**Flexible parts feeding cell with SCARA arm**

**Who and why**
- Assembly shops with many product variants need loose parts fed from bulk. Tooling a feeder for each part costs them weeks.
- The product is a vision-guided cell: a hopper, a camera and our own four-axis SCARA arm.

**Goals**
- Feed solid parts of 10 to 40 mm, changed over without part-specific tooling.
- Empty the cell of one part within 10 minutes.
- 30 parts a minute to the gripper; unpicked parts return to the hopper unaided.
- Hopper takes 30 kg, filled at no more than 700 mm above the floor. A person may lean on its rim with 500 N.
- Arm: 650 mm reach, 210 mm stroke, 6 kg payload, placing repeatable to ±0.05 mm.

**Must fit**
- Floor space 3,000 x 1,300 mm, height 2,400 mm, without the arm's sweep.
- At most 650 kg, for the customers' floors and pallet trucks.
- Mains 230 V, 16 A. The arm's servo controller is supplied separately.
- Customer's gripper: clamps on a 20 mm shaft, reaches 80 to 150 mm beyond its end, needs two 4 mm air lines.
- The line's safety fence crosses the cell. Filling, stopping and restarting happen outside it, picking inside.

**Environment and standards**
- Dry factory hall; parts may be lightly oiled.
- Moving feeder parts out of finger reach to ISO 13857; controlled emergency stop.
- Below 75 dB(A) at the hopper.

**Business**
- 20 cells a year.
- Cost to build: 45,000 euros each, including tooling spread over five years.
- Processes and suppliers are open.

---

## What the brief fixes

Filling below 700 mm and picking at a robot's working height means that the parts must be lifted. They must also pass a camera spread out, and the leftovers must come back. The load cases are 30 kg in the hopper plus 500 N on its rim, and the arm stretched to 650 mm with 6 kg. At 20 cells a year, any tool must be cheap.

## Getting parts up, seen and back

| Choice | Taken | Alternative and why it loses |
|---|---|---|
| Feeding | Hopper, cleated elevator, vibrating tray, flat belt | A vibratory bowl is tooled for each part |
| Elevator slope | 60° | At 45° the same 1,013 mm rise needs 428 mm more floor: about 3,070 mm |
| Return | Lower belt, skewed 5° | A straight belt outside the robot's pedestal makes the cell about 1,400 mm wide |
| Base | Welded tube | A 150 mm mineral-cast slab weighs about 320 kg against 70 kg of sills: about 800 kg in all |
| Lens | 25 mm | A 35 mm lens needs 1.4 times the distance, and a beam at about 2,550 mm |

The return belt starts under the pick belt's end. Without the skew it would run into the elevator. It drops parts into the hopper over a plough and a lip. For emptying, a hand-set gate swings 49° across it and sends everything down a side chute.

Cleats pass every 162 mm. At 7 m/min that is 43 a minute, so one part on each covers the 30. The drive's 30 N m gives 750 N at the belt's 40 mm radius. If all 300 N of parts hung on the belt, they would pull 300 × sin 60° = 260 N, before friction.

## Time between camera and arm

The belt is 280 mm wide and runs at 35 m/min. At its far edge the arm reaches back to about 300 mm beyond the camera, which leaves 0.5 s for the picture. An encoder on the pick belt's motor tracks each part.

The camera looks through a 200 mm square light. About 220 mm of the belt's width is visible. Parts outside that go round again.

The tool shaft comes down to 62 mm above the belt, so an 80 mm gripper reaches it.

## A frame that doesn't nod

The shoulder's peak torque is 127 N m, or about 200 N at 650 mm. On the 1,000 mm pedestal as a free cantilever, a 76 mm square tube would bend 0.22 mm. The 152 mm tube with a 6.35 mm wall bends 0.024 mm. The same torque also twists it, which moves the stretched tool about 0.05 mm until it settles. Posts and rails are 76 mm tube.

The arm's seat is a loose milled plate, screwed and dowelled to the welded cap. It is machined apart from the frame, so welding doesn't warp it.

The vibrator stands on rubber buffers on a separate stand, and two angles tie that stand to the frame.

## Four axes

Strain wave reducers drive shoulder and elbow, because gear backlash there would appear at the tool. One hollow shaft is both ball screw and spline, with a rotary nut for each motion.

| Axis | Need | Available |
|---|---|---|
| Shoulder | Payload 6 × 0.65² = 2.5 kg m², about 5.5 with the links; 90° in 0.8 s takes 9.8 rad/s², so 54 N m; two swings in 2 s make 48 N m rms, too near the rating until the links' inertia is worked out | 400 W, 50:1; 51 N m rated, 127 peak; 3,670 rpm at 440°/s |
| Elbow | Payload 6 × 0.3² = 0.54 kg m², about 1 with the outer arm; the same swing takes 10 N m | 400 W, 50:1; 33 N m rated, 73 peak; 5,830 rpm at 700°/s |
| Lift | 6.6 kg × (9.8 + 12) m/s² = 144 N | 200 W, 22:44 belt, 40 mm lead; 180 N rated, 540 peak |
| Roll | Holds the screw's reaction, 144 × 0.04/2π = 0.9 N m, and turns the part | 100 W, 15:1; 3.7 N m rated, 11 peak |

Lift and roll both have brakes, since the shaft could otherwise wind down through a held nut. The lift's 1.3 N m brake holds 1.3 × 2 × 2π/0.04 = 408 N.

The shoulder's crossed roller bearing is rated at 156 N m. The controller therefore limits the lift to 12 m/s² at 6 kg. That load takes 144 × 0.65 = 94 N m; whether the arm's own weight fits in the other 62 has to be calculated.

## Making twenty a year

The cost aim rules out dies and moulds for the arm: castings are poured in sand and covers are sintered. It also keeps stainless steel mainly to what touches or encloses parts, and the frame in painted mild steel. The two bed profiles do need extrusion dies; that is the price of long, straight belts with screw holes anywhere along their sides.

| Pieces | Material | Process and what it asks |
|---|---|---|
| Frame, stand | S235 | Sawn tube and laser-cut plate, welded; conveyor threads tapped after welding |
| Hopper, casing, chutes | Stainless 304, 2 mm | Laser and brake; 2 mm inside radius |
| Beds | 6063-T6 | Extruded, sawn; a constant section |
| Conveyor pulleys | C45 | Turned, crowned |
| End plates, mounts | 6061-T6 | Laser cut; seats bored |
| Arm base, inner arm, outer arm plate | A356 | Sand cast with draft and 3 mm stock, then milled |
| Arm covers, connector box | PA12 | Powder sintered |
| Hopper liners | PP, 3 mm | Laser cut; quieter than bare steel |
| Throat flap | NBR | Laser cut; withstands oil |

Servos, reducers, screw-spline, gearmotors, vibrator, belts, camera and controls are bought.

## Fingers, fence and stop

The elevator's side sheets lap inside the hood. The remaining seam is 7 mm wide and 22 mm from the cleats; ISO 13857 asks 20 mm for a slot of 6 to 8 mm. A strip brush takes the parts off the head, so no rigid edge forms a nip with the cleats.

In the hopper the cleats run uncovered, and over its 628 mm rim an arm reaches them. Before release, the hopper and the elevator's open front need an interlocked guard that stops the elevator when it is opened, and lets the returning parts in but no arm through to the cleats. How the parts get in is still to be worked out: ISO 13857 puts an opening that passes 40 mm parts at least 850 mm from the cleats, and the discharge lip lies within 300 mm of them. The model doesn't have this guard yet.

An operator's box on the elevator, outside the fence, has a stop button and the only reset. Drives brake first; power and safe torque off drop 0.5 s later.

## Cables, assembly, service

Cabinet cables run along the far sill. The camera's runs inside its post and beam. One 16 mm torsion-rated cable arches from the arm's base to its outer arm, with motor, brake and encoder cores and both air tubes.

The frame is welded, painted and levelled first. Conveyors are built on the bench and slid in lengthwise: return, then pick. Stand, buffer, elevator, hopper and hood follow, then light, camera and arm. Jack screws tension and steer each belt. The boot's lid comes off for cleaning.

## Check against the brief

| Target | Verdict |
|---|---|
| 10 to 40 mm parts, no part tooling | To be tested; no piece is shaped to a part |
| Emptied in 10 minutes | To be tested; 430 cleats pass, so 30 kg needs 70 g on each |
| 30 a minute | To be tested; 43 cleats pass |
| Unpicked parts return | To be tested; the far hopper wall slopes only 27°, and must be steeper if friction exceeds tan 27° = 0.51 |
| 30 kg and 500 N on the rim | To be tested; estimated 120 MPa (304 yields at about 205) and 2.2 mm sag |
| Filling height 700 mm | Met: about 628 mm |
| Reach, stroke | Met: 650 and 210 mm |
| 6 kg payload | To be tested; not at full speed, and the tool sags an estimated 0.1 to 0.2 mm |
| ±0.05 mm | To be tested |
| Size | Met: about 2,640 x 1,130 x 2,160 mm of 3,000 x 1,300 x 2,400; the 255 mm wide tote put under the side chute for emptying keeps to that if at least 85 mm of it stands beneath the chute |
| 650 kg | Met by estimate: 550 kg |
| 230 V, 16 A | Met: 10 A breaker |
| Gripper, air | Met: 20 mm shaft, its end 62 to 272 mm above the belt, two lines |
| Fence | Met: hopper, stop and reset lie outside |
| Dry hall, oiled parts | To be tested with the customer's oil |
| ISO 13857, stop | Not met at the open hopper and elevator front; seam met; whole cell and stopping times to be tested |
| 75 dB(A) | To be tested |
| 45,000 euros | Not costed; parts, labour and tooling over 100 cells must be added up before release; served by sand casting, sintering, laser-cut sheet and painted steel |

design.py (build123d, millimetres) builds the pieces and their assembly, and ends with product, the parts list, where each made piece names the folder of its shop programs. Part 1 of 5:

FILE: design.py
"""Vision-guided flexible parts feeding cell: hopper, cleated elevator, vibrating buffer, pick belt, return belt, camera and a 650 mm SCARA."""
import math
from contextlib import contextmanager
from functools import cache

from build123d import *


# x runs across the belts, y along them from the hopper to the arm.

# ---------------------------------------------------------------- sizes: frame
TUBE, WALL, TUBE_R = 76.2, 6.35, 9.5            # 3 in square tube
BIG, BIG_R = 152.4, 14                          # 6 in pedestal; the sills are 6 x 3 in
BEAM, BEAM_WALL, BEAM_R = 50.8, 4.8, 6
BRACE, BRACE_WALL, BRACE_R = 22.2, 2.4, 3
CAP, FOOT_PLATE, DECK, TOP_PLATE = 3, 20, 6, 24
PEDESTAL_CAP, SEAT_PITCH, SEAT_SINK = 20, 100, (18, 11)   # the arm's seat is milled as a loose plate, and screwed and dowelled to a welded cap
WIDTH, POST_Y, PEDESTAL_Y = 665, 567, 1202
LENGTH = PEDESTAL_Y + BIG
SILL_Z, CROSS_Z, RAIL_Z, PEDESTAL_Z, TOP_Z = 92, 758, 934, 1136, 2160   # the sills' underside; the others' tops
DECK_Z, HALF = SILL_Z + BIG, TUBE / 2
FAR_X = WIDTH - HALF
BEAM_END, BRACE_X, BRACE_GAP, BRACE_SPREAD = 655, 636, 12, 333
BRACE_RISE = TOP_Z - BEAM - RAIL_Z
BRACE_LEAN = math.degrees(math.atan2(BRACE_SPREAD - BRACE_GAP, BRACE_RISE))
BRACE_LENGTH = BRACE_RISE / math.cos(math.radians(BRACE_LEAN))
ARM_Y, ARM_W, ARM_T = (346, 752, 1158), 75, 20  # flats that carry the pick conveyor
PEDESTAL_FOOT = (40, 1330)
CENTRE = 408                                    # x of elevator, pick belt, light and camera
CABLE_HOLE_X, CABLE_HOLE_Z, POST_HOLE, BEAM_HOLE = 335, 300, 20, 14   # the camera's cable runs inside beam and post
ANCHOR = 14
EARTH_Y, EARTH_Z, LUG_T = (860, 700), 106, 1    # M5 earth screws on bare spots of the far sill and the stand, one for each wire
STAND_EARTH_Z = 152
CLINCH = {3: 4.2, 4: 5.4}                       # holes for self-clinching nuts
VENT, SMALL_VENT = 6.5, 3.5                     # in closed tubes

# ---------------------------------------------------------------- sizes: elevator stand and buffer
STAND_Y, STAND_END, STAND_HALF, STAND_Z, STAND_FEET = -99, -662, 279, 359, 139
SHELF_Z, SHELF_T, BLOCK_T, SHELF_Y = 894, 25, 30, (-140, 100)
TAB_Z, TAB_H, TAB_T, TAB_LENGTH = 334, 50, 20, 85
TAB_BOLTS = [(x, y) for x in (28, 56) for y in (-13, 13)]   # M8, from the elevator's side and the tab's middle
ANGLE_T, ANGLE_R, ANGLE_EDGE = 8, 12, 12        # the elevator hangs on two stainless angles
ANGLE_BOLTS, ANGLE_LINE = (925, 957, 989), -37  # M8, along the middle of the bed's flange below its groove
VIBRATOR_BOLTS = [(x, y) for x in (-30, 30) for y in (-30, 70)]
PAD_BOLTS = [(x, y) for x in (-54, 54) for y in (-50, 40)]
PAD_EARTH, VIBRATOR_EARTH, SHELF_EARTH = (86, 52), (45, -10, 14), (52, 2)   # an earth strap from the tray's pad and one from the vibrator to the shelf
BUFFER_D, BUFFER_H, VIBRATOR_TOP = 30, 20, 11   # the vibrator stands on four rubber buffers
VIBRATOR_Z, TRAY_Z, PAD_T = SHELF_Z + SHELF_T + BLOCK_T + BUFFER_H, 1064, 6
TRAY_H, TRAY_BACK, TRAY_GAP = 23, 12, 1.5       # the tray shakes inside the hood, which stands still on the vibrator's block
LEVEL_Y, LEVEL_Z = -95, 42
HOOD_Y, HOOD_TOP, HOOD_EDGE, HOOD_LEGS, HOOD_LEG = (-212, 194), (217, 110), 12, (85, -30), 30
TIE_Z, TIE_BOLTS = (208, CROSS_Z - HALF), (87, 111)   # two angles tie the stand's post to the frame's front

# ---------------------------------------------------------------- sizes: conveyors
# Each has X across, Y from the drive pulley to the tail pulley, and Z = 0 under the belt's top run.
SHEET, BEND = 2, 2                              # stainless sheet and its inside radius
ROUND = SHEET + BEND
BRACKET_T, BRACKET_R, BRACKET_W, BRACKET_FOOT, BRACKET_HOLE, BRACKET_PITCH = 5, 6, 48, 44, 32, 24
BELT_T, BED_H, BED_WEB, BED_FLANGE, BED_GAP = 2, 46, 6, 12, 0.2
WIDE, NARROW, BELT_PLAY = 143, 104.5, 3         # half widths of the beds; the belts are 280 and 203
HIGH, MID, LOW = -11, -24, -38                  # lines of screws in the beds' sides
SMALL_D, LARGE_D, CROWN, CROWN_LENGTH = 48, 76, 0.3, 30
KNURL = 0.3                                     # depth on the elevator's drive pulley, between its crowned ends, to pull the belt through a full hopper; it isn't drawn
JOURNAL, SHOULDER, BEARING_D, BEARING_W, BEARING_LIP = 15, 19, 32, 9, 27   # bearing 6002
BEARING_SEAT, SEAT_DEPTH = BEARING_D + 0.02, BEARING_W + 0.5   # H7: the plates slide over the bearings, and each pulley floats between them
SINK_D, SINK_H = 11, 6.5                        # counterbore for M6
PLATE_L, PLATE_T, HEAD_BOLTS, TAIL_BOLTS, TAIL_TAPS = 158, 12, (70, 130), (82, 126), (30, 50)
TAIL_HALF, RECESS, WASHER_T, KEY_HOLE = 22, 13, 1.6, 7
TAKE_UP, BOOT_TAKE_UP, JACK_SCREW = 36, 22, 60  # travel of the tails; a jack screw on each side stretches the belt by 0.3 % and steers it
JACK_AT, JACK_L, JACK_SPAN, JACK_BOLTS, JACK_Z = PLATE_L + TAKE_UP / 2 + 1, 28, (-46, -14), (7, 21), -39   # the flat belts' jack blocks, from the tail's axis
EAR, EAR_Y, ABUTMENT = (22, 42), 28, 70         # the elevator's jack screws go through ears, and press on screw heads in its bed
BEVEL, BEVEL_ANGLE = (24, 140), 30              # the ploughed parts slide off the tail plate's edge
RETURN_FOOT, RETURN_HOLE, PICK_PLAY = 36, 26, 3   # the return brackets' feet; slots in the pick brackets level the belt to the arm
GUARD_Y, GUARD_W, GUARD_T, GUARD_DROP = 55, 40, 10, 15   # fills the pick belt's in-running nip
GEAR_BOLT, GEAR_SIDE, GEAR_FLANGE, GEAR_SEAM = 27, 72, 10, 30
KEY, KEY_LENGTH, KEY_DEPTH, KEY_AT, DRIVE_END = 5, 25, 3, 22, 40   # key DIN 6885 A 5 x 5, from the gearmotor's face
KEYWAY = KEY - 0.02   # P9: the key is pressed into the shaft
PICK_L, RETURN_L, ELEVATOR_L = 1333, 2440, 1170
PICK_Y, PICK_Z = 147, 1055
RETURN_AT, RETURN_SKEW = (359, 1580, 826), 5    # it starts under the pick belt and passes beside the elevator
INCLINE, HEAD_Y, HEAD_Z = 60, -244, 1157        # the elevator's head shaft
CLEATS, CLEAT_H, CLEAT_T, FIRST_CLEAT = 16, 18, 6, 90
SIDE_FRONT, SIDE_BACK, SIDE_END = 24, -103, 1001          # edges of the elevator's side sheets
SIDE_SCREWS, HOPPER_SCREWS, STRUT_AT = (330, 430), [(640, MID), (798, HIGH), (905, MID)], 230
HOPPER_LAP = [(905, -36), (919, -22)]           # the hopper's laps on the side sheets step round the elevator's angles
GUSSET_SCREW = (980, HIGH)                      # on the far side only: it carries the foot of the hopper's overhang
HOOD_GAP, CHEEK = 3, [(-200, 1233), (-125, 1125), (-125, 1089)]   # y, z: each side sheet ends in a cheek that laps inside the hood and hides the cleats
STRUT_PAD, STRUT_PAD_SCREWS = (194, 256, -50, -10), [(208, MID), (244, LOW)]
# Parts leave the head over a strip brush and a chute. The cleats comb through the bristles, and nothing rigid there is within 25 of their tips.
SPILL_ANGLE, SPILL_AT, BRUSH_GAP = 40, 33, 1    # the slope; the bristles end this far round the head under its shaft, and this far from the belt
BRISTLES, BRUSH_HOLDER, BRUSH_SCREWS = (45, 5), (20, 8), (-75, 0, 75)   # lengths down the slope, and thicknesses
SPILL_END, SPILL_TAB, SPILL_SCREWS, SPILL_PLAY = 87, 24, [(54, 9), (70, 10)], 2   # down the slope and over the bristles; slots set the brush to the belt
COVER_LINE = [(-219, 1286), (-345, 1282), (-393, 1263), (-426, 1236), (-505, 1083)]   # y, z
SIDE_NOSE, NOSE_FOOT = (-581, 934), 570
MOTOR_PLATE_T, STRUT_FOOT = 20, (-80, 934)
SIDE_SPARES = [(290, -35), (305, -19), (304, -54)]
BACK_COVER, BACK_TABS, BACK_TAB, STUD_Z = 66, (240, 470, 700, 870), 30, -92   # a cover shuts in the cleats' return run from there down
BOOT_Y, BOOT_Z, BOOT_HOLES = (1003, 1241), (-109, 28), [(x, y) for x in (-70, 70) for y in (1044, 1216)]
BOOT_SPARES, BOOT_KEYHOLES = [(y, -21) for y in (1058, 1096, 1112)], [(1019, -21), (1156, LOW)]
TUNNEL_GAP, TUNNEL_END, TUNNEL_SCREWS = 2, 1230, [(x, y) for x in (-109, 109) for y in (1044, 1216)]   # the boot's liner
LID_START, LID_HOLES, LID_END_Z = 975, (-70, 70), -96   # the boot's lid
GUIDE_Z, GUIDE_FROM, GUIDE_PITCH = (-19, 30), 195, 420
GATE_REST, GATE_Y, GATE_TIP, GATE_Z, BLADE_T, FAIRING = 1930, 2205, 8, 2.5, 4, 90
SLEEVE_H, SLEEVE_D, SLEEVE_BORE = 30, 16, 6.1   # a thumb screw is the gate's pivot, and clamps its sleeve to the block
GATE_OUT = BLADE_T + SLEEVE_D / 2
PLOUGH_Y, PLOUGH_ANGLE, PLOUGH_Z, PLOUGH_TAB, PLOUGH_BOLT, CHUTE_SCREWS = 2246, 54, (3, 28), 30, (2436, 16), (1980, 2155)
PHOTOCELL_Y, PHOTOCELL_Z, PHOTOCELL_EYE = (1255, 1280), 16, (9, 7)   # the hole that it looks through, and how far that is under its screws

PICK = Pos(CENTRE, PICK_Y, PICK_Z)
RETURN = Pos(*RETURN_AT) * Rot(0, 0, 180 - RETURN_SKEW)
ELEVATOR = Pos(CENTRE, HEAD_Y, HEAD_Z) * Rot(INCLINE, 0, 0) * Rot(0, 0, 180) * Pos(0, 0, -LOW)
SIDE_X = NARROW + SHEET                         # outside of the elevator's sheets
BLOCK_HALF = SIDE_X + HOOD_GAP                  # the shelf, the vibrator's block and the inside of the hood
TRAY_HALF = BLOCK_HALF - TRAY_GAP
SPILL = Pos(CENTRE, HEAD_Y, HEAD_Z) * Rot(-SPILL_AT, 0, 0) * Pos(0, LARGE_D / 2 + BELT_T + BRUSH_GAP, 0) * Rot(SPILL_AT - SPILL_ANGLE, 0, 0)   # y runs down the slope from the bristles' tips

# ---------------------------------------------------------------- sizes: hopper, light, camera, deck
RIM_Z, RIM_Y, RIM_X, RIM_LIP, BACK_TILT, BACK_TOP, THROAT, LINER = 624, -1000, 1037, 14, 7, 490, 999, 3
FAR_FOOT = 30                                   # the far wall ends this high over the throat, so that its foot is wide and all of it slopes
RIM_RETURN, RIM_TAPER = 14, 40                  # the far wall's lip is folded down to stiffen the rim, and that fold runs out at its ends
FLAP, FLAP_HALF, FLAP_BOLTS = (-20, 56), NARROW - 1.5, 48   # up the end wall from the throat
FLAP_BAR, FLAP_BAR_T, FLAP_BAR_BEVEL = (14, 64), 4, 11
CAMERA, CAMERA_Z, CAMERA_PLATE_T = 29, 2065, 6
CAMERA_Y = POST_Y - CAMERA_PLATE_T - CAMERA / 2
LIGHT, LIGHT_WINDOW, LIGHT_H, LIGHT_Z, CARRIER_T = 244, 200, 32, 1175, 10
LIGHT_POST_D, LIGHT_POST_X, LIGHT_POST_Y, LIGHT_POST_TOP, LIGHT_PLUG = 22, 204, 90, 1250, 111
LIGHT_POST_HOLE, LIGHT_POST_FOOT = 22.5, RAIL_Z - TUBE + WALL   # the posts pass through holes in the far rail and stand on its bottom
LIGHT_POST_PLAY, CARRIER_EAR = 4, 36            # one of the carrier's holes is a slot, for what the welded posts stray
RIM_AT, RIM_SIZE, RIM_TUBE, RIM_R, RIM_TOP, RIM_LEG = (384, 1072), (316, 524), (25.4, 38.1, 2.4), 3, 400, 19
CABINET_AT, CABINET = (455, 138), (200, 600, 600)   # its door is on the far side
# The cabinet's screws, glands and contents
CABINET_BOLTS = [(x, y) for x in (55, 120) for y in (40, 560)]
CABINET_GLANDS = [(x, z) for z in (50, 85, 120, 155) for x in (150, 115, 80, 45)]
PANEL_X, DOOR, RAIL_LEVELS, STOP_BUTTON, MAIN_SWITCH = 25, 18, (220, 440), (100, 520), (170, 520)
FAN_AT, OUTLET_AT = (130, 130), (440, 490)      # y and z on the door: a filter fan blows in at the bottom, and the air leaves through a filter at the top
FILTER_HOLE, FILTER_FACE, FILTER_DEPTH, FAN = 124, (148, 12), 20, (119, 38)   # the square cut-out, the grille, the sleeve behind it, and the fan on that
CABINET_EARTH, DOOR_BOSS = (60, 330), 9         # y and z of the earth screws on panel and door
EARTH_BAR, EARTH_BAR_AT, EARTH_WAYS, EARTH_PITCH = (280, 12, 10), (340, 122), 12, 20   # on the panel, under the drives; one wire to each of its terminals
LANES, RISERS = (80, 332, 535), (38, 568)       # wires run under, between and over the rails, and rise beside them
BOX = Pos(*CABINET_AT, DECK_Z + DECK)
STATION, STATION_WALL, STATION_BUTTON = (130, 80, 52), 3, 26   # the operator's box on the elevator's far side

# ---------------------------------------------------------------- sizes: SCARA
LINK_1, LINK_2, J1_POSE, J2_POSE = 350, 300, -133, -36   # J1 from the base's front, which looks along +y
J1_RANGE, J2_RANGE, J4_RANGE, OVERTURN, STROKE, OVERTRAVEL, LEAD, STARTS = 148, 150, 720, 3, 210, 5, 40, 4
J1_RATIO, J2_RATIO, J4_GEARHEAD = 50, 50, 15
J1_STOP, J2_STOP = (0, -98), (110, 0)           # cushioned screws on the base and under the outer arm, which meet the inner arm's flanks
STOP_D, STOP_H, STOP_THREAD, STOP_SLEEVE = 12, 16, 16, 22   # shoulder screw ISO 7379, and its sleeve
BASE_Y, BASE_R, BASE_H, BASE_WALL, BASE_FLANGE, BASE_NECK, BASE_BACK = 1297, 68, 167, 8, 14, 55, 132
BASE_BOLTS = [(x, y) for x in (-68, 68) for y in (59, -91)]
BASE_DOWELS, BASE_DOWEL_D, DOWEL_PLAY = [(-74, -45), (74, -45)], 6.02, 1   # one dowel goes into a hole and one into a slot
SEAT_Y = PEDESTAL_Y + BIG / 2 - BASE_Y          # the pedestal's middle, from the shoulder's axis
SEAT_BOLTS = [(a * SEAT_PITCH / 2, SEAT_Y + b * SEAT_PITCH / 2) for a in (-1, 1) for b in (-1, 1)]
SEAT_DOWELS = [(a * SEAT_PITCH / 2, SEAT_Y) for a in (-1, 1)]
BASE_BORE, BASE_WINDOW, WINDOW_DEPTH, WINDOW_R, ADAPTER_T, ADAPTER_SPIGOT = 88, (60, 90, 85), 16, 9, 12, 6
BOX_HALF, BOX_DEPTH, BOX_Z, BOX_WALL = 68, 45, (2, 172), 3
BOX_SCREWS = [(x, z) for x in (-59, 59) for z in (12, 157)]
BOARD, BOARD_HOLES, BOARD_Z = (72, 52, 1.6), [(x, y) for x in (-32, 32) for y in (-22, 22)], 48
BATTERY_SOCKET_Z, BASE_EARTH, PLATE_EARTH = 77, (45, 85), -48
BOARD_CORNER, BOARD_PLUGS = 2, [(0, 14), (22, 14)]   # the battery's and the encoders'
SOCKET_AT, AIR_AT, LID_SCREWS, LID_DEPTH = (-35, 131), [(33, 143), (33, 118)], [(-44, 48), (44, 48)], 18
SIGNAL_SOCKET = (BOX_HALF, -153.5, 92)          # the encoders have a socket of their own
HUB_R, ELBOW_R, WAIST, WAIST_AT = 66, 58, 31, 145
ARM_LOW, ARM_SEAT, ARM_TOP, ARM_EDGE, HUB_CAP, HUB_CAP_T, CAP_SCREWS = 169, 219, 247, 5, 92, 3, 79
ARM_BELLY = [(64, ARM_LOW), (90, 175), (130, 182), (285, 197)]
REDUCER_1 = dict(d=107, h=40, bolts=96, out=68, out_bolts=50, m=8, spigot=67, cam=61, ring=72)   # size 25
REDUCER_2 = dict(d=93, h=34, bolts=82, out=56, out_bolts=40, m=6, spigot=60, cam=49, ring=66)    # size 20
REDUCER_FLANGE, SPIGOT_H, PILOT, GENERATOR_WEB = 14, 3, 24, 3
MOTOR_RING, O_CORD = 54, 1.5                    # O-rings on both sides keep the grease in
SHOULDER_GROOVE, ELBOW_GROOVE, MOTOR_GROOVE = ((ring / 2 - 0.2, ring / 2 + 2, 1.15) for ring in (REDUCER_1["ring"], REDUCER_2["ring"], MOTOR_RING))   # radii and depth
MOTOR_PILOT, MOTOR_BOLTS = 50, 70               # 60 mm servo flange
# Inside the outer arm: the tower with both nuts, the motors on their posts, pulleys and brake
PLATE_H, REAR_R, NOSE_HALF, NOSE_X, NOSE_R, NOSE_H = 18, 62, 53, 353.5, 22, 21
SPINE_START, SPINE_HALF, SPINE_H = 44, 35, 9   # a raised spine stiffens the plate from the elbow's reducer to the tower
TOWER_HALF, TOWER_R, TOWER_H, PILLAR = 46.5, 18, 95, (55, 19)
TOWER_BORE, TOWER_STOCK, TOWER_BOLTS, TOWER_ANGLES = 78, 5.5, 43.8, (-58, -32, 32, 58, 180)   # the bore is milled with the nuts' seats, 2.5 clear of the pulleys
RING_D, RING_T, REGISTER, REGISTER_H = 95, 6, 79, 3   # the ring's spigot sits in the tower, in line with the spline nut's seat
NUT_SEAT, NUT_BOLTS, NUT_FLANGE_D, NUT_FLANGE, NUT_D, NUT_LENGTH = 56, 64, 72, 6, 43.5, 45   # rotary ball screw and spline, size 20
NOSE_SEAT, SPLINE_SEAT_H, PULLEY_BOLTS, SPLINE_FACE, SCREW_FACE = 48, 12, 36, 31, 89
J4_X, J3_X, J4_PLATE_Z, J3_PLATE_Z, BRIDGE_Z, MOUNT_T, POSTS = 80, 184, 54, 91, 56, 5, (29, 44)   # both motors stand shaft down; the lift's brake hangs under its pulley
POST_D, POST_BORE, POST_SEAT, BRIDGE_POSTS, BRAKE_BOLTS, GEARHEAD_BOLTS = 10, 5, (10.2, 2), 40, 54, 34   # the lift motor's posts are tube 10 x 2.5
TOOTH_PITCH, J3_TEETH, J4_TEETH, PULLEY_H, PULLEY_FLANGE = 5, (22, 44), (44, 44), 14, 2
GROOVE_R, GROOVE_DEPTH, GROOVE_FLARE, TOOTH_TIP = 1.6, 2.2, 6, 0.48   # the pulley groove of HTD 5M
QUILL_D, QUILL_BORE, QUILL_Z, QUILL_UP = 20, 14, (-152, 268), 92
COLLAR_D, COLLAR_H, BUMPER_D, BUMPER_H = 38, 8, 30, 3
LIFT_STOPS = (QUILL_UP - STROKE - OVERTRAVEL, QUILL_UP + OVERTRAVEL)
COVER_WALL, COVER_SEAM, COVER_EDGE, QUILL_HOLE = 2.5, 90, 12, 42   # the seam lets each half fit the printer
COVER_TOP = [(-70, 138), (-25, 179), (25, 202), (100, 210), (200, 196), (250, 177), (300, 151), (360, 110)]
COVER_CIRCLE, DRIVER_HOLE = 55, 8               # the elbow turns each of the rear cover's screws over a hole in the inner arm
REAR_SCREWS = [(COVER_CIRCLE * math.cos(math.radians(a)), COVER_CIRCLE * math.sin(math.radians(a))) for a in (158, 66)]
COVER_SCREWS = [(x, s * y) for x, y in (*REAR_SCREWS, (134, 50), (245, 47)) for s in (-1, 1)]
COVER_STEP, COVER_LEDGE, STUB_LENGTH = (-48, 122), (7, 100), 108   # the ledge: its width at the rear, and where it has run out
LOOP_CREST, LOOP_HEADING = (120, 0, 840), 50    # the top of the cable's arch from the base to the outer arm, in the inner arm's axes
AIR_THREAD, AIR_HOLE, AIR_PAD = 17, 10.4, 10
AIR_OUT = [(38, s * 22, 208) for s in (-1, 1)]   # for the gripper

BASE = Pos(BIG / 2, BASE_Y, PEDESTAL_Z)
INNER = BASE * Rot(0, 0, 90 + J1_POSE)
OUTER = INNER * Pos(LINK_1, 0, ARM_SEAT + REDUCER_2["h"]) * Rot(0, 0, J2_POSE)
QUILL = OUTER * Pos(LINK_2, 0, 0)
BASE_STUB = Pos(0, -BASE_BACK - 21, BOX_Z[1])
ARM_STUB = Pos(-28, 0, 188) * Rot(0, -25, 0)

# ---------------------------------------------------------------- features
PITCH = {3: 0.5, 4: 0.7, 5: 0.8, 6: 1, 8: 1.25, 10: 1.5, 16: 2}
CLEAR = {3: 3.4, 4: 4.5, 5: 5.5, 6: 6.6, 8: 9, 10: 11}
X, Y, Z = Vector(1, 0, 0), Vector(0, 1, 0), Vector(0, 0, 1)
CUT = Mode.SUBTRACT
FLIP = Rot(180, 0, 0)


def tan(degrees):
    return math.tan(math.radians(degrees))


def polar(r, degrees, z=0):
    return Vector(r * math.cos(math.radians(degrees)), r * math.sin(math.radians(degrees)), z)


def circle_of(count, d, z=0, start=0, x=0):
    return [polar(d / 2, start + 360 * k / count, z) + X * x for k in range(count)]


def point(frame, *p):
    return (frame * Pos(Vector(*p))).position


def way(frame, v):
    return point(frame, v) - frame.position


def aim(at, towards):
    """A place at a point, with its z axis that way."""
    return Plane(origin=at, z_dir=towards).location


def outline(points, plane=Plane.XY, r=0):
    with BuildSketch(plane) as s:
        Polygon(*points, align=None)
        if r:
            fillet(s.vertices(), r)
    return s.sketch


def rounded(x0, x1, y0, y1, r, plane=Plane.XY):
    return outline([(x0, y0), (x1, y0), (x1, y1), (x0, y1)], plane, r)


def slot(a, b, width, plane=Plane.XY):
    a, b = Vector(a), Vector(b)
    with BuildSketch(plane) as s:
        SlotCenterPoint((a + b) / 2, b, width)
    return s.sketch


def hexagon(across, z=0):
    with BuildSketch(Plane.XY.offset(z)) as s:
        RegularPolygon(across / 2, 6, major_radius=False)
    return s.sketch


def block(x0, x1, y0, y1, z0, z1, mode=Mode.ADD):
    with Locations(((x0 + x1) / 2, (y0 + y1) / 2, (z0 + z1) / 2)):
        Box(abs(x1 - x0), abs(y1 - y0), abs(z1 - z0), mode=mode)


def rod(d, spots, towards, length, mode=Mode.ADD):
    with Locations(*[aim(s, towards) for s in spots]):
        Cylinder(d / 2, length, align=(Align.CENTER, Align.CENTER, Align.MIN), mode=mode)


def disc(d, z0, z1, mode=Mode.ADD, x=0):
    rod(d, [(x, 0, z0)], Z, z1 - z0, mode)


def drill(d, spots, towards, depth):
    rod(d, spots, towards, depth, CUT)


def tap(m, spots, towards, depth):
    """A blind tapped hole; the tap drill runs on for two pitches."""
    core, end = m - PITCH[m], depth + 2 * PITCH[m]
    hole = Solid.revolve(outline([(0, 0), (m / 2, 0), (m / 2, depth), (core / 2, depth), (core / 2, end), (0, end + 0.3 * core)], Plane.XZ).face(), 360, Axis.Z)
    add([aim(s, towards) * hole for s in spots], mode=CUT)


def turned(profile, mode=Mode.ADD):
    revolve(outline(profile, Plane.XZ), Axis.Z, mode=mode)


def lead_in(d, z, inward, x=0, y=0):
    """A 0.5 chamfer at the mouth of a bore, which runs from z toward inward (1 or -1)."""
    add(Solid.make_cone(d / 2 + 0.5, d / 2, 0.5, Plane((x, y, z), z_dir=Z * inward)), mode=CUT)


def panel(corners, side, t=SHEET):
    """A flat of sheet on these corners, with its thickness toward side. Gives the face that it stands on."""
    face = Face(Wire.make_polygon([Vector(c) for c in corners]))
    face = face if face.normal_at().dot(Vector(side)) > 0 else -face
    extrude(face, t, dir=face.normal_at())
    return face


def flange(face, a, b, angle, shape, t=SHEET, r=BEND):
    """A bend at the edge a-b of a panel, toward its thickness if the angle is positive, and the flat beyond it.
    shape: the flat's length, or its other corners from b round to a, which are dropped onto it."""
    a, b, up = Vector(a), Vector(b), face.normal_at()
    out = up.cross(b - a).normalized()
    out = -out if face.is_inside((a + b) / 2 + out * 0.5, 0.01) else out
    centre = a + up * (t + r if angle > 0 else -r)
    axis = Axis(centre, out.cross(up) * (1 if angle > 0 else -1))
    revolve(Face(Wire.make_polygon([a, b, b + up * t, a + up * t])), axis, abs(angle))
    a, b = (centre + (v - centre).rotate(axis, abs(angle)) for v in (a, b))
    up, out = up.rotate(axis, abs(angle)), out.rotate(axis, abs(angle))
    rest = [Vector(c) - up * (Vector(c) - a).dot(up) for c in shape] if isinstance(shape, list) else [b + out * shape, a + out * shape]
    return panel([a, b, *rest], up, t)


# ---------------------------------------------------------------- frame and stand
# Tubes and bars stand along z from 0. Laid along x or y, their +y face is on top.
def tube(length, w=TUBE, h=TUBE, wall=WALL, r=TUBE_R):
    with BuildSketch() as section:
        RectangleRounded(w, h, r)
        RectangleRounded(w - 2 * wall, h - 2 * wall, max(r - wall, 0.5), mode=CUT)
    extrude(section.sketch, length)


def along_x(x, y, z):
    return Plane((x, y, z), x_dir=Y, z_dir=X).location


def along_y(x, y, z):
    return Plane((x, y, z), x_dir=-X, z_dir=Y).location


def vented_tube(length, h=TUBE, earths=()):
    with BuildPart() as p:
        tube(length, h=h)
        drill(VENT, [(0, -h / 2, length / 2)], Y, WALL)
        if earths:
            drill(5, [(-HALF, *spot) for spot in earths], X, WALL)
    return p.part


def make_pedestal():
    with BuildPart() as p:
        tube(PEDESTAL_Z - TOP_PLATE - PEDESTAL_CAP - SILL_Z, BIG, BIG, r=BIG_R)
        drill(VENT, [(0, BIG / 2, 200)], -Y, WALL)
    return p.part


def make_leg():
    return vented_tube(RAIL_Z - TUBE - SILL_Z)


def make_near_sill():
    return vented_tube(PEDESTAL_Y - TUBE, BIG)


def make_far_sill():
    return vented_tube(LENGTH - 2 * TUBE, BIG, earths=[(EARTH_Z - SILL_Z - BIG / 2, y - TUBE) for y in EARTH_Y])


def tie_holes(z):
    """In the front wall of a tube that lies along x from the near leg, this high over its middle."""
    drill(6, [(-HALF, z + s * BRACKET_PITCH / 2, CENTRE + HALF + BRACKET_HOLE - TUBE) for s in (-1, 1)], X, WALL)


def make_front_sill():
    with BuildPart() as p:
        add(vented_tube(WIDTH - 2 * TUBE, BIG))
        tie_holes(TIE_Z[0] - SILL_Z - BIG / 2)
    return p.part


def make_rear_sill():
    return vented_tube(WIDTH - TUBE - BIG, BIG)


def make_front_rail():
    return vented_tube(POST_Y - CAP)


def make_rear_rail():
    return vented_tube(PEDESTAL_Y - POST_Y - TUBE)


def make_far_rail():
    with BuildPart() as p:
        add(vented_tube(LENGTH - 2 * CAP))
        drill(LIGHT_POST_HOLE, [(FAR_X - CENTRE - LIGHT_POST_X, HALF, CAMERA_Y + s * LIGHT_POST_Y - CAP) for s in (-1, 1)], -Y, WALL)
    return p.part


def make_gantry_post():
    with BuildPart() as p:
        tube(TOP_Z - CAP - DECK_Z)
        drill(POST_HOLE, [(HALF, BEAM / 2 - HALF + 4, TOP_Z - BEAM / 2 - DECK_Z), (HALF, 0, CABLE_HOLE_Z - DECK_Z)], -X, WALL + 1)
    return p.part


CAMERA_BOLTS = [(s * 35, TOP_Z - BEAM / 2) for s in (-1, 1)]


def make_camera_beam():
    with BuildPart() as p:
        tube(BEAM_END - CAP - TUBE, BEAM, BEAM, BEAM_WALL, BEAM_R)
        drill(4, [(-BEAM / 2, 0, CENTRE + x - TUBE) for x, _ in CAMERA_BOLTS], X, BEAM_WALL)
        drill(BEAM_HOLE, [(-BEAM / 2, 0, CABLE_HOLE_X - TUBE)], X, BEAM_WALL)
    return p.part


def make_brace():
    with BuildPart() as p:
        with BuildSketch(Plane.XY.offset(-BRACE)):
            RectangleRounded(BRACE, BRACE, BRACE_R)
            RectangleRounded(BRACE - 2 * BRACE_WALL, BRACE - 2 * BRACE_WALL, BRACE_R - BRACE_WALL, mode=CUT)
        extrude(amount=BRACE_LENGTH + 2 * BRACE)
        for z, keep in ((0, Keep.TOP), (BRACE_LENGTH, Keep.BOTTOM)):
            split(bisect_by=Plane((0, 0, z), z_dir=(0, -tan(BRACE_LEAN), 1)), keep=keep)
        drill(SMALL_VENT, [(BRACE / 2, 0, 60)], -X, BRACE_WALL)
    return p.part


CROSS_TUBES = [(TUBE, HALF), (BIG, PEDESTAL_Y + HALF)]   # x of the near end, y


def return_brackets(y):
    """Places of the two brackets that stand on the cross tube at y, their feet turned outward, clear of the belt's lower run."""
    for side in (-1, 1):
        start = point(RETURN, side * (NARROW + RETURN_HOLE), 0, 0)
        along = (start.Y - y) / math.cos(math.radians(RETURN_SKEW))
        yield Pos(side * NARROW, along, CROSS_Z - RETURN_AT[2]) * Rot(0, 0, 90 - 90 * side)


def cross_tube(x, y, length):
    feet = [point(along_x(x, y, CROSS_Z - HALF).inverse() * RETURN * b, RETURN_HOLE, s * BRACKET_PITCH / 2, 0) for b in return_brackets(y) for s in (-1, 1)]
    with BuildPart() as p:
        tube(length)
        drill(6, feet, -Y, WALL)
    return p.part


def make_front_cross_tube():
    with BuildPart() as p:
        add(cross_tube(*CROSS_TUBES[0], WIDTH - 2 * TUBE))
        tie_holes(0)
    return p.part


def make_rear_cross_tube():
    return cross_tube(*CROSS_TUBES[1], WIDTH - BIG - CAP)


def cap(side, r):
    with BuildPart() as p:
        extrude(rounded(-side / 2, side / 2, -side / 2, side / 2, r), CAP)
    return p.part


def make_tube_cap():
    return cap(TUBE, TUBE_R)


def make_beam_cap():
    return cap(BEAM, BEAM_R)


def slot_ends(spot):
    return [(spot[0] + s * DOWEL_PLAY, spot[1]) for s in (-1, 1)]


def dowel_seats(dowels, depth):
    """From z = 0 upward: a hole for the first dowel and a slot for the second."""
    drill(BASE_DOWEL_D, dowels[:1], Z, depth)
    extrude(slot(*slot_ends(dowels[1]), BASE_DOWEL_D), depth, mode=CUT)
    for x, y in dowels[:1] + slot_ends(dowels[1]):
        lead_in(BASE_DOWEL_D, 0, 1, x, y)


def make_pedestal_cap():
    with BuildPart() as p:   # flush with the tube; its origin lies on the shoulder's axis
        extrude(rounded(-BIG / 2, BIG / 2, SEAT_Y - BIG / 2, SEAT_Y + BIG / 2, BIG_R), PEDESTAL_CAP)
        drill(10, SEAT_BOLTS, Z, PEDESTAL_CAP)
        drill(6, SEAT_DOWELS, Z, PEDESTAL_CAP)
    return p.part


def make_pedestal_plate():
    with BuildPart() as p:
        extrude(rounded(-90, 90, -112, 82, 5), TOP_PLATE)
        drill(10, BASE_BOLTS, Z, TOP_PLATE)
        drill(6, BASE_DOWELS, Z, TOP_PLATE)
        drill(CLEAR[10], SEAT_BOLTS, Z, TOP_PLATE)
        drill(SEAT_SINK[0], [(*spot, TOP_PLATE) for spot in SEAT_BOLTS], -Z, SEAT_SINK[1])
        dowel_seats(SEAT_DOWELS, TOP_PLATE)
    return p.part


def make_pedestal_foot():
    with BuildPart() as p:
        extrude(rounded(-4, BIG + 4, -4, BIG + 45, 10), FOOT_PLATE)
        drill(16, [(PEDESTAL_FOOT[0], PEDESTAL_FOOT[1] - PEDESTAL_Y)], Z, FOOT_PLATE)
    return p.part


def make_leg_foot():
    with BuildPart() as p:
        extrude(outline([(-42, 42), (-42, -55), (-16, -92), (16, -92), (42, -55), (42, 42)], r=8), FOOT_PLATE)
        drill(16, [(0, 0)], Z, FOOT_PLATE)
        drill(ANCHOR, [(0, -66)], Z, FOOT_PLATE)   # for a floor anchor, which is left out
    return p.part


def make_deck():
    a, b, c = 62, WIDTH - 10, 2   # it laps the sills, and clears the posts by c
    near, far, end = TUBE + c, WIDTH - TUBE - c, LENGTH - 10
    with BuildPart() as p:
        extrude(outline([(near, a), (far, a), (far, near), (b, near), (b, LENGTH - near), (far, LENGTH - near), (far, end), (BIG + c, end), (BIG + c, PEDESTAL_Y - c),
                         (a, PEDESTAL_Y - c), (a, POST_Y + near), (near, POST_Y + near), (near, POST_Y - c), (a, POST_Y - c), (a, near), (near, near)], r=3), DECK)
        drill(6, [(CABINET_AT[0] + x, CABINET_AT[1] + y) for x, y in CABINET_BOLTS], Z, DECK)
    return p.part


def make_conveyor_arm():
    with BuildPart() as p:
        block(0, WIDTH, -ARM_W / 2, ARM_W / 2, 0, ARM_T)
        drill(6, [(CENTRE + side * (WIDE + BRACKET_HOLE), s * BRACKET_PITCH / 2) for side in (-1, 1) for s in (-1, 1)], Z, ARM_T)
    return p.part


def make_light_post():
    with BuildPart() as p:
        disc(LIGHT_POST_D, 0, LIGHT_POST_TOP - LIGHT_POST_FOOT)
    return p.part


def make_stand_foot():
    with BuildPart() as p:
        tip = STAND_FEET + 26
        extrude(outline([(-tip, -20), (-90, -46), (90, -46), (tip, -20), (tip, 20), (90, 46), (-90, 46), (-tip, 20)], r=20), FOOT_PLATE)
        drill(16, [(-STAND_FEET, 0), (STAND_FEET, 0)], Z, FOOT_PLATE)
    return p.part


def make_stand_post():
    with BuildPart() as p:
        add(vented_tube(SHELF_Z - SILL_Z, earths=[(0, STAND_EARTH_Z - SILL_Z)]))
        drill(6, [(-HALF, y + STAND_Y, z - SILL_Z) for y in TIE_BOLTS for z in TIE_Z], X, WALL)
    return p.part


def make_stand_cross_tube():
    return vented_tube(STAND_HALF - HALF - CAP)


def make_stand_rail():
    return vented_tube(STAND_Y - HALF - STAND_END - CAP)


def make_stand_leg():
    return vented_tube(STAND_Z - TUBE - SILL_Z)


def make_stand_leg_foot():
    with BuildPart() as p:
        extrude(rounded(-50, 50, -50, 50, 6), FOOT_PLATE)
        drill(16, [(0, 0)], Z, FOOT_PLATE)
    return p.part


TAB_Y, TAB_ROOT = STAND_END + CAP + 2, STAND_HALF - TUBE - SIDE_X


def make_stand_tab():
    with BuildPart() as p:   # x = 0 at the elevator's side
        block(TAB_ROOT - TAB_LENGTH, TAB_ROOT, -TAB_H / 2, TAB_H / 2, -TAB_T / 2, TAB_T / 2)
        drill(8, [(*spot, -TAB_T / 2) for spot in TAB_BOLTS], Z, TAB_T)
    return p.part


def make_shelf():
    with BuildPart() as p:
        extrude(rounded(-BLOCK_HALF, BLOCK_HALF, *SHELF_Y, 4), SHELF_T)
        drill(CLEAR[8], VIBRATOR_BOLTS, Z, SHELF_T)
        tap(5, [(BLOCK_HALF, y, SHELF_T / 2) for y in SHELF_EARTH], -X, 10)
    return p.part


def make_vibrator_block():
    with BuildPart() as p:
        block(-BLOCK_HALF, BLOCK_HALF, *SHELF_Y, 0, BLOCK_T)
        drill(CLEAR[8], VIBRATOR_BOLTS, Z, BLOCK_T)
        for s in (-1, 1):
            tap(6, [(s * BLOCK_HALF, y, STRUT_FOOT[1] - SHELF_Z - SHELF_T) for y in (STRUT_FOOT[0], *HOOD_LEGS)], X * -s, 18)
    return p.part


def rim_tube(length):
    w, h, wall = RIM_TUBE
    with BuildPart() as p:   # mitred; its length is that of the outside, at +x
        tube(length, w, h, wall, RIM_R)
        split(bisect_by=Plane((w / 2, 0, 0), z_dir=(1, 0, 1)), keep=Keep.TOP)
        split(bisect_by=Plane((w / 2, 0, length), z_dir=(1, 0, -1)), keep=Keep.TOP)
        drill(SMALL_VENT, [(0, -h / 2, length / 2)], Y, wall)
    return p.part


def make_bin_rim_side():
    return rim_tube(RIM_SIZE[1])


def make_bin_rim_end():
    return rim_tube(RIM_SIZE[0])


def make_bin_rim_leg():
    with BuildPart() as p:
        tube(RIM_TOP - RIM_TUBE[1] - DECK_Z - DECK, RIM_LEG, RIM_LEG, RIM_TUBE[2], RIM_R)
    return p.part


# ---------------------------------------------------------------- conveyors
def bed(half, start, end, holes):
    """An extruded slider bed with a groove along each side. holes: (thread, side, y, z), side 0 for both."""
    top, low = -BED_GAP, -BED_GAP - BED_H
    side = [(half - BED_FLANGE, top - BED_WEB), (half - BED_FLANGE, low), (half, low), (half, MID - 4), (half - 3, MID - 4), (half - 3, MID + 4), (half, MID + 4), (half, top)]
    with BuildPart() as p:
        extrude(outline(side + [(-x, z) for x, z in reversed(side)], Plane.XZ.offset(-end), 0.8), end - start)
        for s in (-1, 1):
            for m in {h[0] for h in holes}:
                if spots := [(s * half, y, z) for d, where, y, z in holes if d == m and where != -s]:
                    drill(m, spots, X * -s, BED_FLANGE)
    return p.part


def end_holes(length, head_z, tail_z):
    return [(6, 0, y, head_z) for y in HEAD_BOLTS] + [(6, 0, length - y, tail_z) for y in TAIL_BOLTS]


def flat_bed(half, start, length, head_z, holes):
    jacks = [(5, 0, length - JACK_AT - y, MID) for y in JACK_BOLTS]
    return bed(half, start, length - SMALL_D / 2 - TAKE_UP / 2 - 1, end_holes(length, head_z, MID) + jacks + holes)


GUARD_SCREWS = [Vector(s * (WIDE - BED_FLANGE / 2), GUARD_Y, -BED_GAP - BED_H) for s in (-1, 1)]


def make_pick_bed():
    brackets = [(6, 0, y - PICK_Y + s * BRACKET_PITCH / 2, MID) for y in ARM_Y for s in (-1, 1)]
    with BuildPart() as p:
        add(flat_bed(WIDE, 45, PICK_L, LOW, brackets))
        tap(4, GUARD_SCREWS, Z, 12)
    return p.part


def make_nip_guard():
    with BuildPart() as p:   # 4 from the drive pulley and 3 from the belt; its z axis points down
        block(0.2 - WIDE, WIDE - 0.2, -GUARD_W / 2, GUARD_W / 2, 0, GUARD_T)
        with Locations(*[(c.X, 0, GUARD_T) for c in GUARD_SCREWS]):
            CounterSinkHole(CLEAR[4] / 2, CLEAR[4], GUARD_T, 90)
    return p.part


GUIDE_SCREWS = [GUIDE_FROM + 20 + k * GUIDE_PITCH for k in range(5)]
FAR_GUIDE_END, BLOCK_BOLTS = GATE_Y - 15, (-8, 8)


def make_return_bed():
    brackets = [(6, round(b.position.X / NARROW), b.position.Y + s * BRACKET_PITCH / 2, LOW) for _, y in CROSS_TUBES for b in return_brackets(y) for s in (-1, 1)]
    guides = [(4, 0, y, HIGH) for y in GUIDE_SCREWS] + [(4, -1, FAR_GUIDE_END - 20, HIGH)] + [(4, 1, y, HIGH) for y in CHUTE_SCREWS]
    blocks = [(5, 1, y + d, MID) for y in (GATE_REST, GATE_Y) for d in BLOCK_BOLTS]
    return flat_bed(NARROW, 30, RETURN_L, MID, brackets + guides + blocks)


SIDE_HOLES = ([(6, 0, y, MID) for y in (STRUT_AT, *SIDE_SCREWS)] + [(6, 0, *spot) for spot in HOPPER_SCREWS + STRUT_PAD_SCREWS] + [(6, -1, *GUSSET_SCREW)]
              + [(8, 0, y, ANGLE_LINE) for y in ANGLE_BOLTS])


def make_elevator_bed():
    return bed(NARROW, 45, ELEVATOR_L - LARGE_D / 2 - BOOT_TAKE_UP / 2 - 1, end_holes(ELEVATOR_L, LOW, LOW) + SIDE_HOLES + [(8, 0, ELEVATOR_L - ABUTMENT, LOW + EAR_Y)])


# Each pulley: its diameter, half its bed's width, where its plates stand, and how far a gearmotor stands from the plate's inner face.
PULLEYS = {"pick drive": (LARGE_D, WIDE, WIDE, PLATE_T), "pick tail": (SMALL_D, WIDE, WIDE, 0),
           "return drive": (SMALL_D, NARROW, NARROW, PLATE_T), "return tail": (SMALL_D, NARROW, NARROW, 0),
           "elevator drive": (LARGE_D, NARROW, SIDE_X, PLATE_T + MOTOR_PLATE_T), "elevator tail": (LARGE_D, NARROW, NARROW, 0)}


def pulley_profile(d, half, inside, drive):
    r, face, end, seat = d / 2, half - 2, inside + BEARING_W + 1, JOURNAL / 2 + 0.005
    crown = [(r, face - CROWN_LENGTH), (r - CROWN, face - 0.5), (r - CROWN - 0.5, face), (SHOULDER / 2, face), (SHOULDER / 2, inside), (seat, inside)]
    tip = lambda r, z: [(r, z - 0.5), (r - 0.5, z), (0, z)]
    far = [(seat, end), (seat - 0.02, end + 0.5), *tip(seat - 0.02, inside + drive + DRIVE_END)] if drive else tip(seat, end)
    return [(x, -z) for x, z in reversed(crown + tip(seat, end))] + crown + far


def keyway(d, half, inside, drive):
    """Its middle on the journal, its length, width and depth."""
    return ((JOURNAL / 2, 0, inside + drive + KEY_AT), KEY_LENGTH, KEYWAY, KEY_DEPTH) if drive else None


def pulley(name):
    with BuildPart() as p:
        turned(pulley_profile(*PULLEYS[name]))
        if key := keyway(*PULLEYS[name]):
            (x, _, z), run = key[0], (KEY_LENGTH - KEYWAY) / 2
            extrude(slot((0, z - run), (0, z + run), KEYWAY, Plane.YZ.offset(x - KEY_DEPTH)), KEY, mode=CUT)
    return p.part


def make_pick_drive_pulley():
    return pulley("pick drive")


def make_pick_tail_pulley():
    return pulley("pick tail")


def make_return_drive_pulley():
    return pulley("return drive")


def make_return_tail_pulley():
    return pulley("return tail")


def make_elevator_drive_pulley():
    return pulley("elevator drive")


def make_elevator_tail_pulley():
    return pulley("elevator tail")


# End plates have the bearing on the z axis, reach along +x, and lie on the bed with z = 0.
GEAR_BOLTS = [(x, y) for x in (-GEAR_BOLT, GEAR_BOLT) for y in (-GEAR_BOLT, GEAR_BOLT)]


def bearing_seat():
    disc(BEARING_SEAT, 0, SEAT_DEPTH, CUT)
    disc(BEARING_LIP, 0, PLATE_T, CUT)
    lead_in(BEARING_SEAT, 0, 1)


def head_bolts():
    drill(CLEAR[6], [(x, 0) for x in HEAD_BOLTS], Z, PLATE_T)
    drill(SINK_D, [(x, 0, PLATE_T) for x in HEAD_BOLTS], -Z, SINK_H)


def make_head_plate():
    with BuildPart() as p:
        extrude(rounded(0, PLATE_L, -25, 25, 4), PLATE_T)
        disc(62, 0, PLATE_T)
        bearing_seat()
        head_bolts()
    return p.part


def make_drive_plate():
    a = GEAR_SIDE / 2
    with BuildPart() as p:
        extrude(outline([(-a, -a), (a, -a), (a + 12, -25), (PLATE_L, -25), (PLATE_L, 25), (a + 12, 25), (a, a), (-a, a)], r=4), PLATE_T)
        bearing_seat()
        head_bolts()
        drill(6, GEAR_BOLTS, Z, PLATE_T)
    return p.part


def take_up(travel):
    """What all tail plates have: the bearing's seat, a recessed slot for two screws with washers, and threads for a guard."""
    ends = (TAIL_BOLTS[0] - travel / 2, 0), (TAIL_BOLTS[1] + travel / 2, 0)
    bearing_seat()
    extrude(slot(*ends, CLEAR[6]), PLATE_T, mode=CUT)
    extrude(slot(*ends, RECESS, Plane.XY.offset(PLATE_T - SINK_H)), SINK_H, mode=CUT)
    drill(5, [(x, 0) for x in TAIL_TAPS], Z, PLATE_T)


def make_tail_plate():
    with BuildPart() as p:
        extrude(rounded(0, PLATE_L, -TAIL_HALF, TAIL_HALF, 3), PLATE_T)
        disc(2 * TAIL_HALF, 0, PLATE_T)
        block(0, 10, -TAIL_HALF, TAIL_HALF, 0, PLATE_T)
        take_up(TAKE_UP)
        wedge = outline([(TAIL_HALF, 0), (TAIL_HALF, PLATE_T), (TAIL_HALF - PLATE_T * tan(BEVEL_ANGLE), PLATE_T)], Plane.YZ.offset(BEVEL[0]))
        extrude(wedge, BEVEL[1] - BEVEL[0], dir=X, mode=CUT)
    return p.part


def make_jack_block():
    with BuildPart() as p:   # in the conveyor's axes; y = 0 looks at the tail plate
        block(-PLATE_T / 2, PLATE_T / 2, -JACK_L, 0, *JACK_SPAN)
        drill(CLEAR[5], [(-PLATE_T / 2, -y, MID) for y in JACK_BOLTS], X, PLATE_T)
        drill(6, [(0, 0, JACK_Z)], -Y, JACK_L)
    return p.part


def make_boot_plate():
    (a, b), w = EAR, TAIL_HALF - 2
    with BuildPart() as p:   # the elevator's tail plate, with an ear on each edge so that it fits both sides
        with BuildSketch():
            SlotCenterPoint((a / 2, 0), (a, 0), 2 * TAIL_HALF)
            add(rounded(a, b, -EAR_Y - 7, EAR_Y + 7, 2))
            add(rounded(a, PLATE_L, -w, w, 3))
        extrude(amount=PLATE_T)
        take_up(BOOT_TAKE_UP)
        drill(6, [(a, side * EAR_Y, PLATE_T / 2) for side in (-1, 1)], X, b - a)
    return p.part

def make_motor_plate():
    with BuildPart() as p:
        extrude(rounded(-42, 165, -52, 52, 6), MOTOR_PLATE_T)
        disc(26, 0, MOTOR_PLATE_T, CUT)
        extrude(slot((HEAD_BOLTS[0], 0), (HEAD_BOLTS[1], 0), 22), MOTOR_PLATE_T, mode=CUT)
        drill(CLEAR[6], GEAR_BOLTS, Z, MOTOR_PLATE_T)
    return p.part


def angle_bracket(height, holes, foot=BRACKET_FOOT, foot_holes=None, play=0):
    """Its foot lies on z = 0 toward +x, and its back is at x = 0."""
    w, start = BRACKET_W / 2, BRACKET_T + BRACKET_R
    with BuildPart() as p:
        sole = panel([(start, -w), (foot, -w), (foot, w), (start, w)], Z, BRACKET_T)
        flange(sole, (start, -w), (start, w), 90, height - start, BRACKET_T, BRACKET_R)
        drill(CLEAR[6], foot_holes or [(BRACKET_HOLE, s * BRACKET_PITCH / 2) for s in (-1, 1)], Z, BRACKET_T)
        if play:
            for y, z in holes:
                extrude(slot((y, z - play), (y, z + play), CLEAR[6], Plane.YZ), BRACKET_T, mode=CUT)
        else:
            drill(CLEAR[6], [(0, y, z) for y, z in holes], X, BRACKET_T)
    return p.part


PICK_RISE, RETURN_RISE = PICK_Z + MID - RAIL_Z - ARM_T, RETURN_AT[2] + LOW - CROSS_Z


def make_pick_bracket():
    return angle_bracket(PICK_RISE + 14, [(s * BRACKET_PITCH / 2, PICK_RISE) for s in (-1, 1)], play=PICK_PLAY)


def make_return_bracket():
    across = (-BRACKET_PITCH / 2, BRACKET_PITCH / 2)
    return angle_bracket(RETURN_RISE + 12, [(y, RETURN_RISE) for y in across], RETURN_FOOT, [(RETURN_HOLE, y) for y in across])


def make_stand_tie():
    return angle_bracket(TIE_BOLTS[1] + 12, [(0, z) for z in TIE_BOLTS])


def tab_place(side):
    """On the face of a stand tab: x runs away from the elevator, and z toward the hopper."""
    return Plane((CENTRE + side * SIDE_X, TAB_Y, TAB_Z), x_dir=X * side, z_dir=-Y).location


def elevator_bracket(side):
    """Its foot lies on the tab, and its back runs out along the bed. With 30 kg in the hopper and 500 N on the far rim, the far one carries 2.4 kN."""
    on_back = lambda y, z=ANGLE_LINE: point(tab_place(side).inverse() * ELEVATOR, -side * SIDE_X, y, z)
    w, start, foot, edge = TAB_H / 2, ANGLE_T + ANGLE_R, TAB_BOLTS[-1][0] + ANGLE_EDGE, ANGLE_EDGE
    first, last = ANGLE_BOLTS[0], ANGLE_BOLTS[-1]
    back = [on_back(first - edge, ANGLE_LINE + 2), on_back(first - 2, ANGLE_LINE + edge), on_back(last + edge, ANGLE_LINE + edge), on_back(last + edge, ANGLE_LINE - edge)]
    with BuildPart() as p:
        sole = panel([(start, -w), (foot, -w), (foot, w), (start, w)], Z, ANGLE_T)
        flange(sole, (start, -side * w), (start, side * w), 90, back, ANGLE_T, ANGLE_R)
        drill(CLEAR[8], TAB_BOLTS, Z, ANGLE_T)
        drill(CLEAR[8], [on_back(y) for y in ANGLE_BOLTS], X, ANGLE_T)
    return p.part


def make_elevator_bracket():
    return elevator_bracket(-1)


def make_far_elevator_bracket():
    return elevator_bracket(1)


STRUT_HEAD = point(ELEVATOR, 0, STRUT_AT, MID)
STRUT = Vector(0, STRUT_HEAD.Y - STRUT_FOOT[0], STRUT_HEAD.Z - STRUT_FOOT[1])


def make_strut():
    with BuildPart() as p:
        block(-14, STRUT.length + 14, -10, 10, 0, 10)
        drill(CLEAR[6], [(0, 0), (STRUT.length, 0)], Z, 10)
    return p.part


def make_strut_pad():
    with BuildPart() as p:   # x is the elevator's Y, and y its Z
        extrude(rounded(*STRUT_PAD, 6), HOOD_GAP)
        drill(CLEAR[6], [(STRUT_AT, MID), *STRUT_PAD_SCREWS], Z, HOOD_GAP)
    return p.part


def guide(end, screws, spares=()):
    with BuildPart() as p:   # x is the conveyor's Y, and y its Z
        extrude(rounded(GUIDE_FROM, end, *GUIDE_Z, 3), SHEET)
        drill(CLEAR[4], [(y, HIGH) for y in screws] + list(spares), Z, SHEET)
    return p.part


def make_near_guide():
    return guide(GATE_REST - 16, GUIDE_SCREWS)


def make_far_guide():
    return guide(FAR_GUIDE_END, GUIDE_SCREWS + [FAR_GUIDE_END - 20], [(FAR_GUIDE_END - 7, z) for z in (9, 23)])


GATE_LENGTH = GATE_Y - GATE_REST + GATE_TIP
GATE_SWING = math.degrees(math.asin((2 * NARROW + GATE_OUT) / math.hypot(GATE_LENGTH, GATE_OUT)) - math.atan2(GATE_OUT, GATE_LENGTH))


def make_gate_blade():
    with BuildPart() as p:
        extrude(rounded(-GATE_LENGTH, 6, 1, SLEEVE_H - 3, 2), BLADE_T)
    return p.part


FAIRING_LEAN = 2 * math.degrees(math.atan2(SLEEVE_D / 2, FAIRING))


def make_gate_fairing():
    with BuildPart() as p:   # leads the parts past the pivot; its weld on the blade is ground to a ramp
        extrude(rounded(0, FAIRING + 2, 1, SLEEVE_H - 3, 1), SHEET)
    return p.part


def make_gate_sleeve():
    with BuildPart() as p:
        disc(SLEEVE_D, 0, SLEEVE_H)
        disc(SLEEVE_BORE, 0, SLEEVE_H, CUT)
    return p.part


def make_gate_block():
    with BuildPart() as p:   # z = 0 is its top, and the pin's axis is z
        block(-GATE_OUT, GATE_OUT, -15, 15, -35, 0)
        tap(6, [(0, 0, 0)], -Z, 14)
        drill(CLEAR[5], [(GATE_OUT, y, MID - GATE_Z) for y in BLOCK_BOLTS], -X, 2 * GATE_OUT)
    return p.part


def make_side_chute():
    a, b, fold, slope, length, flare = GATE_REST + 22, GATE_Y - 22, -24, 45, 156, 55
    down, start = polar(1, slope).X * (X - Z), Vector(ROUND, 0, fold) + Vector(-ROUND, 0, -ROUND) * polar(1, slope).X
    sides = [(start + Y * y, start + Y * (y + wider) + down * length) for y, wider in ((a, 0), (b, flare))]
    with BuildPart() as p:   # in the conveyor's axes, with x = 0 on the bed's side
        back = panel([(0, a, -1), (0, b, -1), (0, b, fold), (0, a, fold)], X)
        floor = flange(back, (0, a, fold), (0, b, fold), slope, [sides[1][1], sides[0][1]])
        for top, end in sides:
            flange(floor, top + (end - top) * 0.2, end, 90, 24)
        drill(CLEAR[4], [(0, y, HIGH) for y in CHUTE_SCREWS], X, SHEET)
    return p.part


def make_plough():
    (low, high), start, end, foot_z = PLOUGH_Z, GATE_Y + 19, RETURN_L - JACK_AT, MID - 9
    turn = polar(1, PLOUGH_ANGLE)
    length = (2 * (NARROW + PLATE_T) - (BEND + ROUND) * (1 - turn.X)) / turn.Y
    with BuildPart() as p:   # steers the parts over the belt's far side; x = 0 on the jack block, and its tip is screwed to the discharge lip
        foot = panel([(0, start, foot_z), (0, end, foot_z), (0, end, low - 5), (0, PLOUGH_Y - 5, low - 5), (0, PLOUGH_Y - 5, low), (0, PLOUGH_Y, low), (0, PLOUGH_Y, high), (0, start, high)], X)
        blade = flange(foot, (0, PLOUGH_Y, low), (0, PLOUGH_Y, high), -PLOUGH_ANGLE, length)
        tip, top = blade.edges().sort_by(Axis.X)[0], blade.edges().sort_by(Axis.Z)[-1]
        flange(blade, tip @ 0, tip @ 1, PLOUGH_ANGLE, PLOUGH_TAB)
        flange(blade, top @ 0.05, top @ 0.95, 90, 12)
        drill(CLEAR[5], [(0, end - y, MID) for y in JACK_BOLTS] + [(-2 * (NARROW + PLATE_T), *PLOUGH_BOLT)], X, SHEET)
    return p.part


def make_discharge_lip():
    a, b, post, top, fold, slope, length = RETURN_L - 155, RETURN_L + 12, PLOUGH_BOLT[0] - 16, -9.5, -38, 35, 56
    with BuildPart() as p:   # leads into the hopper, and carries the plough's tip; it stays while the tail plate slides behind it
        back = panel([(0, a, top), (0, post, top), (0, post, PLOUGH_Z[1]), (0, b, PLOUGH_Z[1]), (0, b, fold), (0, a, fold)], -X)
        floor = flange(back, (0, a, fold), (0, b, fold), 90 - slope, length)
        high, low = floor.edges().sort_by(Axis.Y)[-1].vertices().sort_by(Axis.Z, reverse=True)
        flange(floor, Vector(high) + (Vector(low) - Vector(high)) * 0.2, low, 90, 24)
        extrude(slot((RETURN_L - TAIL_TAPS[1] - TAKE_UP / 2, MID), (RETURN_L - TAIL_TAPS[0] + TAKE_UP / 2, MID), CLEAR[5], Plane.YZ), -SHEET, mode=CUT)
        drill(KEY_HOLE, [(0, RETURN_L - y, MID) for y in TAIL_BOLTS], -X, SHEET)
        drill(CLEAR[5], [(0, *PLOUGH_BOLT)], -X, SHEET)
    return p.part


CHUTE_X, CHUTE_Y, CHUTE_LOW, CHUTE_STEP = WIDE + PLATE_T, PICK_L + 66, -185, 34
CHUTE_SKIRT = RETURN_AT[2] + BELT_T + 3 - PICK_Z   # three walls come down to 3 over the return belt


def make_transfer_chute():
    x, y, low, skirt = CHUTE_X - BEND, CHUTE_Y, CHUTE_LOW, CHUTE_SKIRT
    with BuildPart() as p:   # round the pick belt's end, down to the return belt
        back = panel([(-x, y, skirt), (CHUTE_STEP, y, skirt), (CHUTE_STEP, y, low), (x, y, low), (x, y, -3), (-x, y, -3)], Y)
        flange(back, (x, y, low), (x, y, -3), -90, [(x, 1310, -3), (x, 1296, 27), (x, 1240, 27), (x, 1240, low)])
        flange(back, (-x, y, skirt), (-x, y, -3), -90, [(-x, 1268, -3), (-x, 1268, -52), (-x, 1066, -52), (-x, 1066, skirt)])
        for s in (-1, 1):   # slots let one tail plate move to steer the belt
            for d in TAIL_TAPS:
                extrude(slot((PICK_L - d - 2, MID), (PICK_L - d + 2, MID), CLEAR[5], Plane.YZ.offset(s * CHUTE_X)), s * SHEET, mode=CUT)
        extrude(slot((1240, MID), (PICK_L - TAIL_BOLTS[0] + 12, MID), KEY_HOLE, Plane.YZ.offset(CHUTE_X)), SHEET, mode=CUT)
        drill(CLINCH[3], [(CHUTE_X, d, PHOTOCELL_Z) for d in PHOTOCELL_Y], X, SHEET)
        drill(PHOTOCELL_EYE[0], [(CHUTE_X, sum(PHOTOCELL_Y) / 2, PHOTOCELL_Z - PHOTOCELL_EYE[1])], X, SHEET)
    return p.part


DEFLECTOR_SLOPE, DEFLECTOR_Z, DEFLECTOR = 40, -78, (160, 155)


def make_deflector():
    run, width = DEFLECTOR
    with BuildPart() as p:
        slide = panel([(0, 0), (-run, 0), (-run, -width), (0, -width)], Z)
        flange(slide, (-run, 0), (-run, -width), DEFLECTOR_SLOPE - 90, 41.5)
    return p.part


# ---------------------------------------------------------------- elevator casing, buffer and hopper
def on_elevator(y, z, x=0):
    """A point of the cell, given by y and z, in the elevator's axes."""
    return point(ELEVATOR.inverse(), CENTRE - x, y, z)
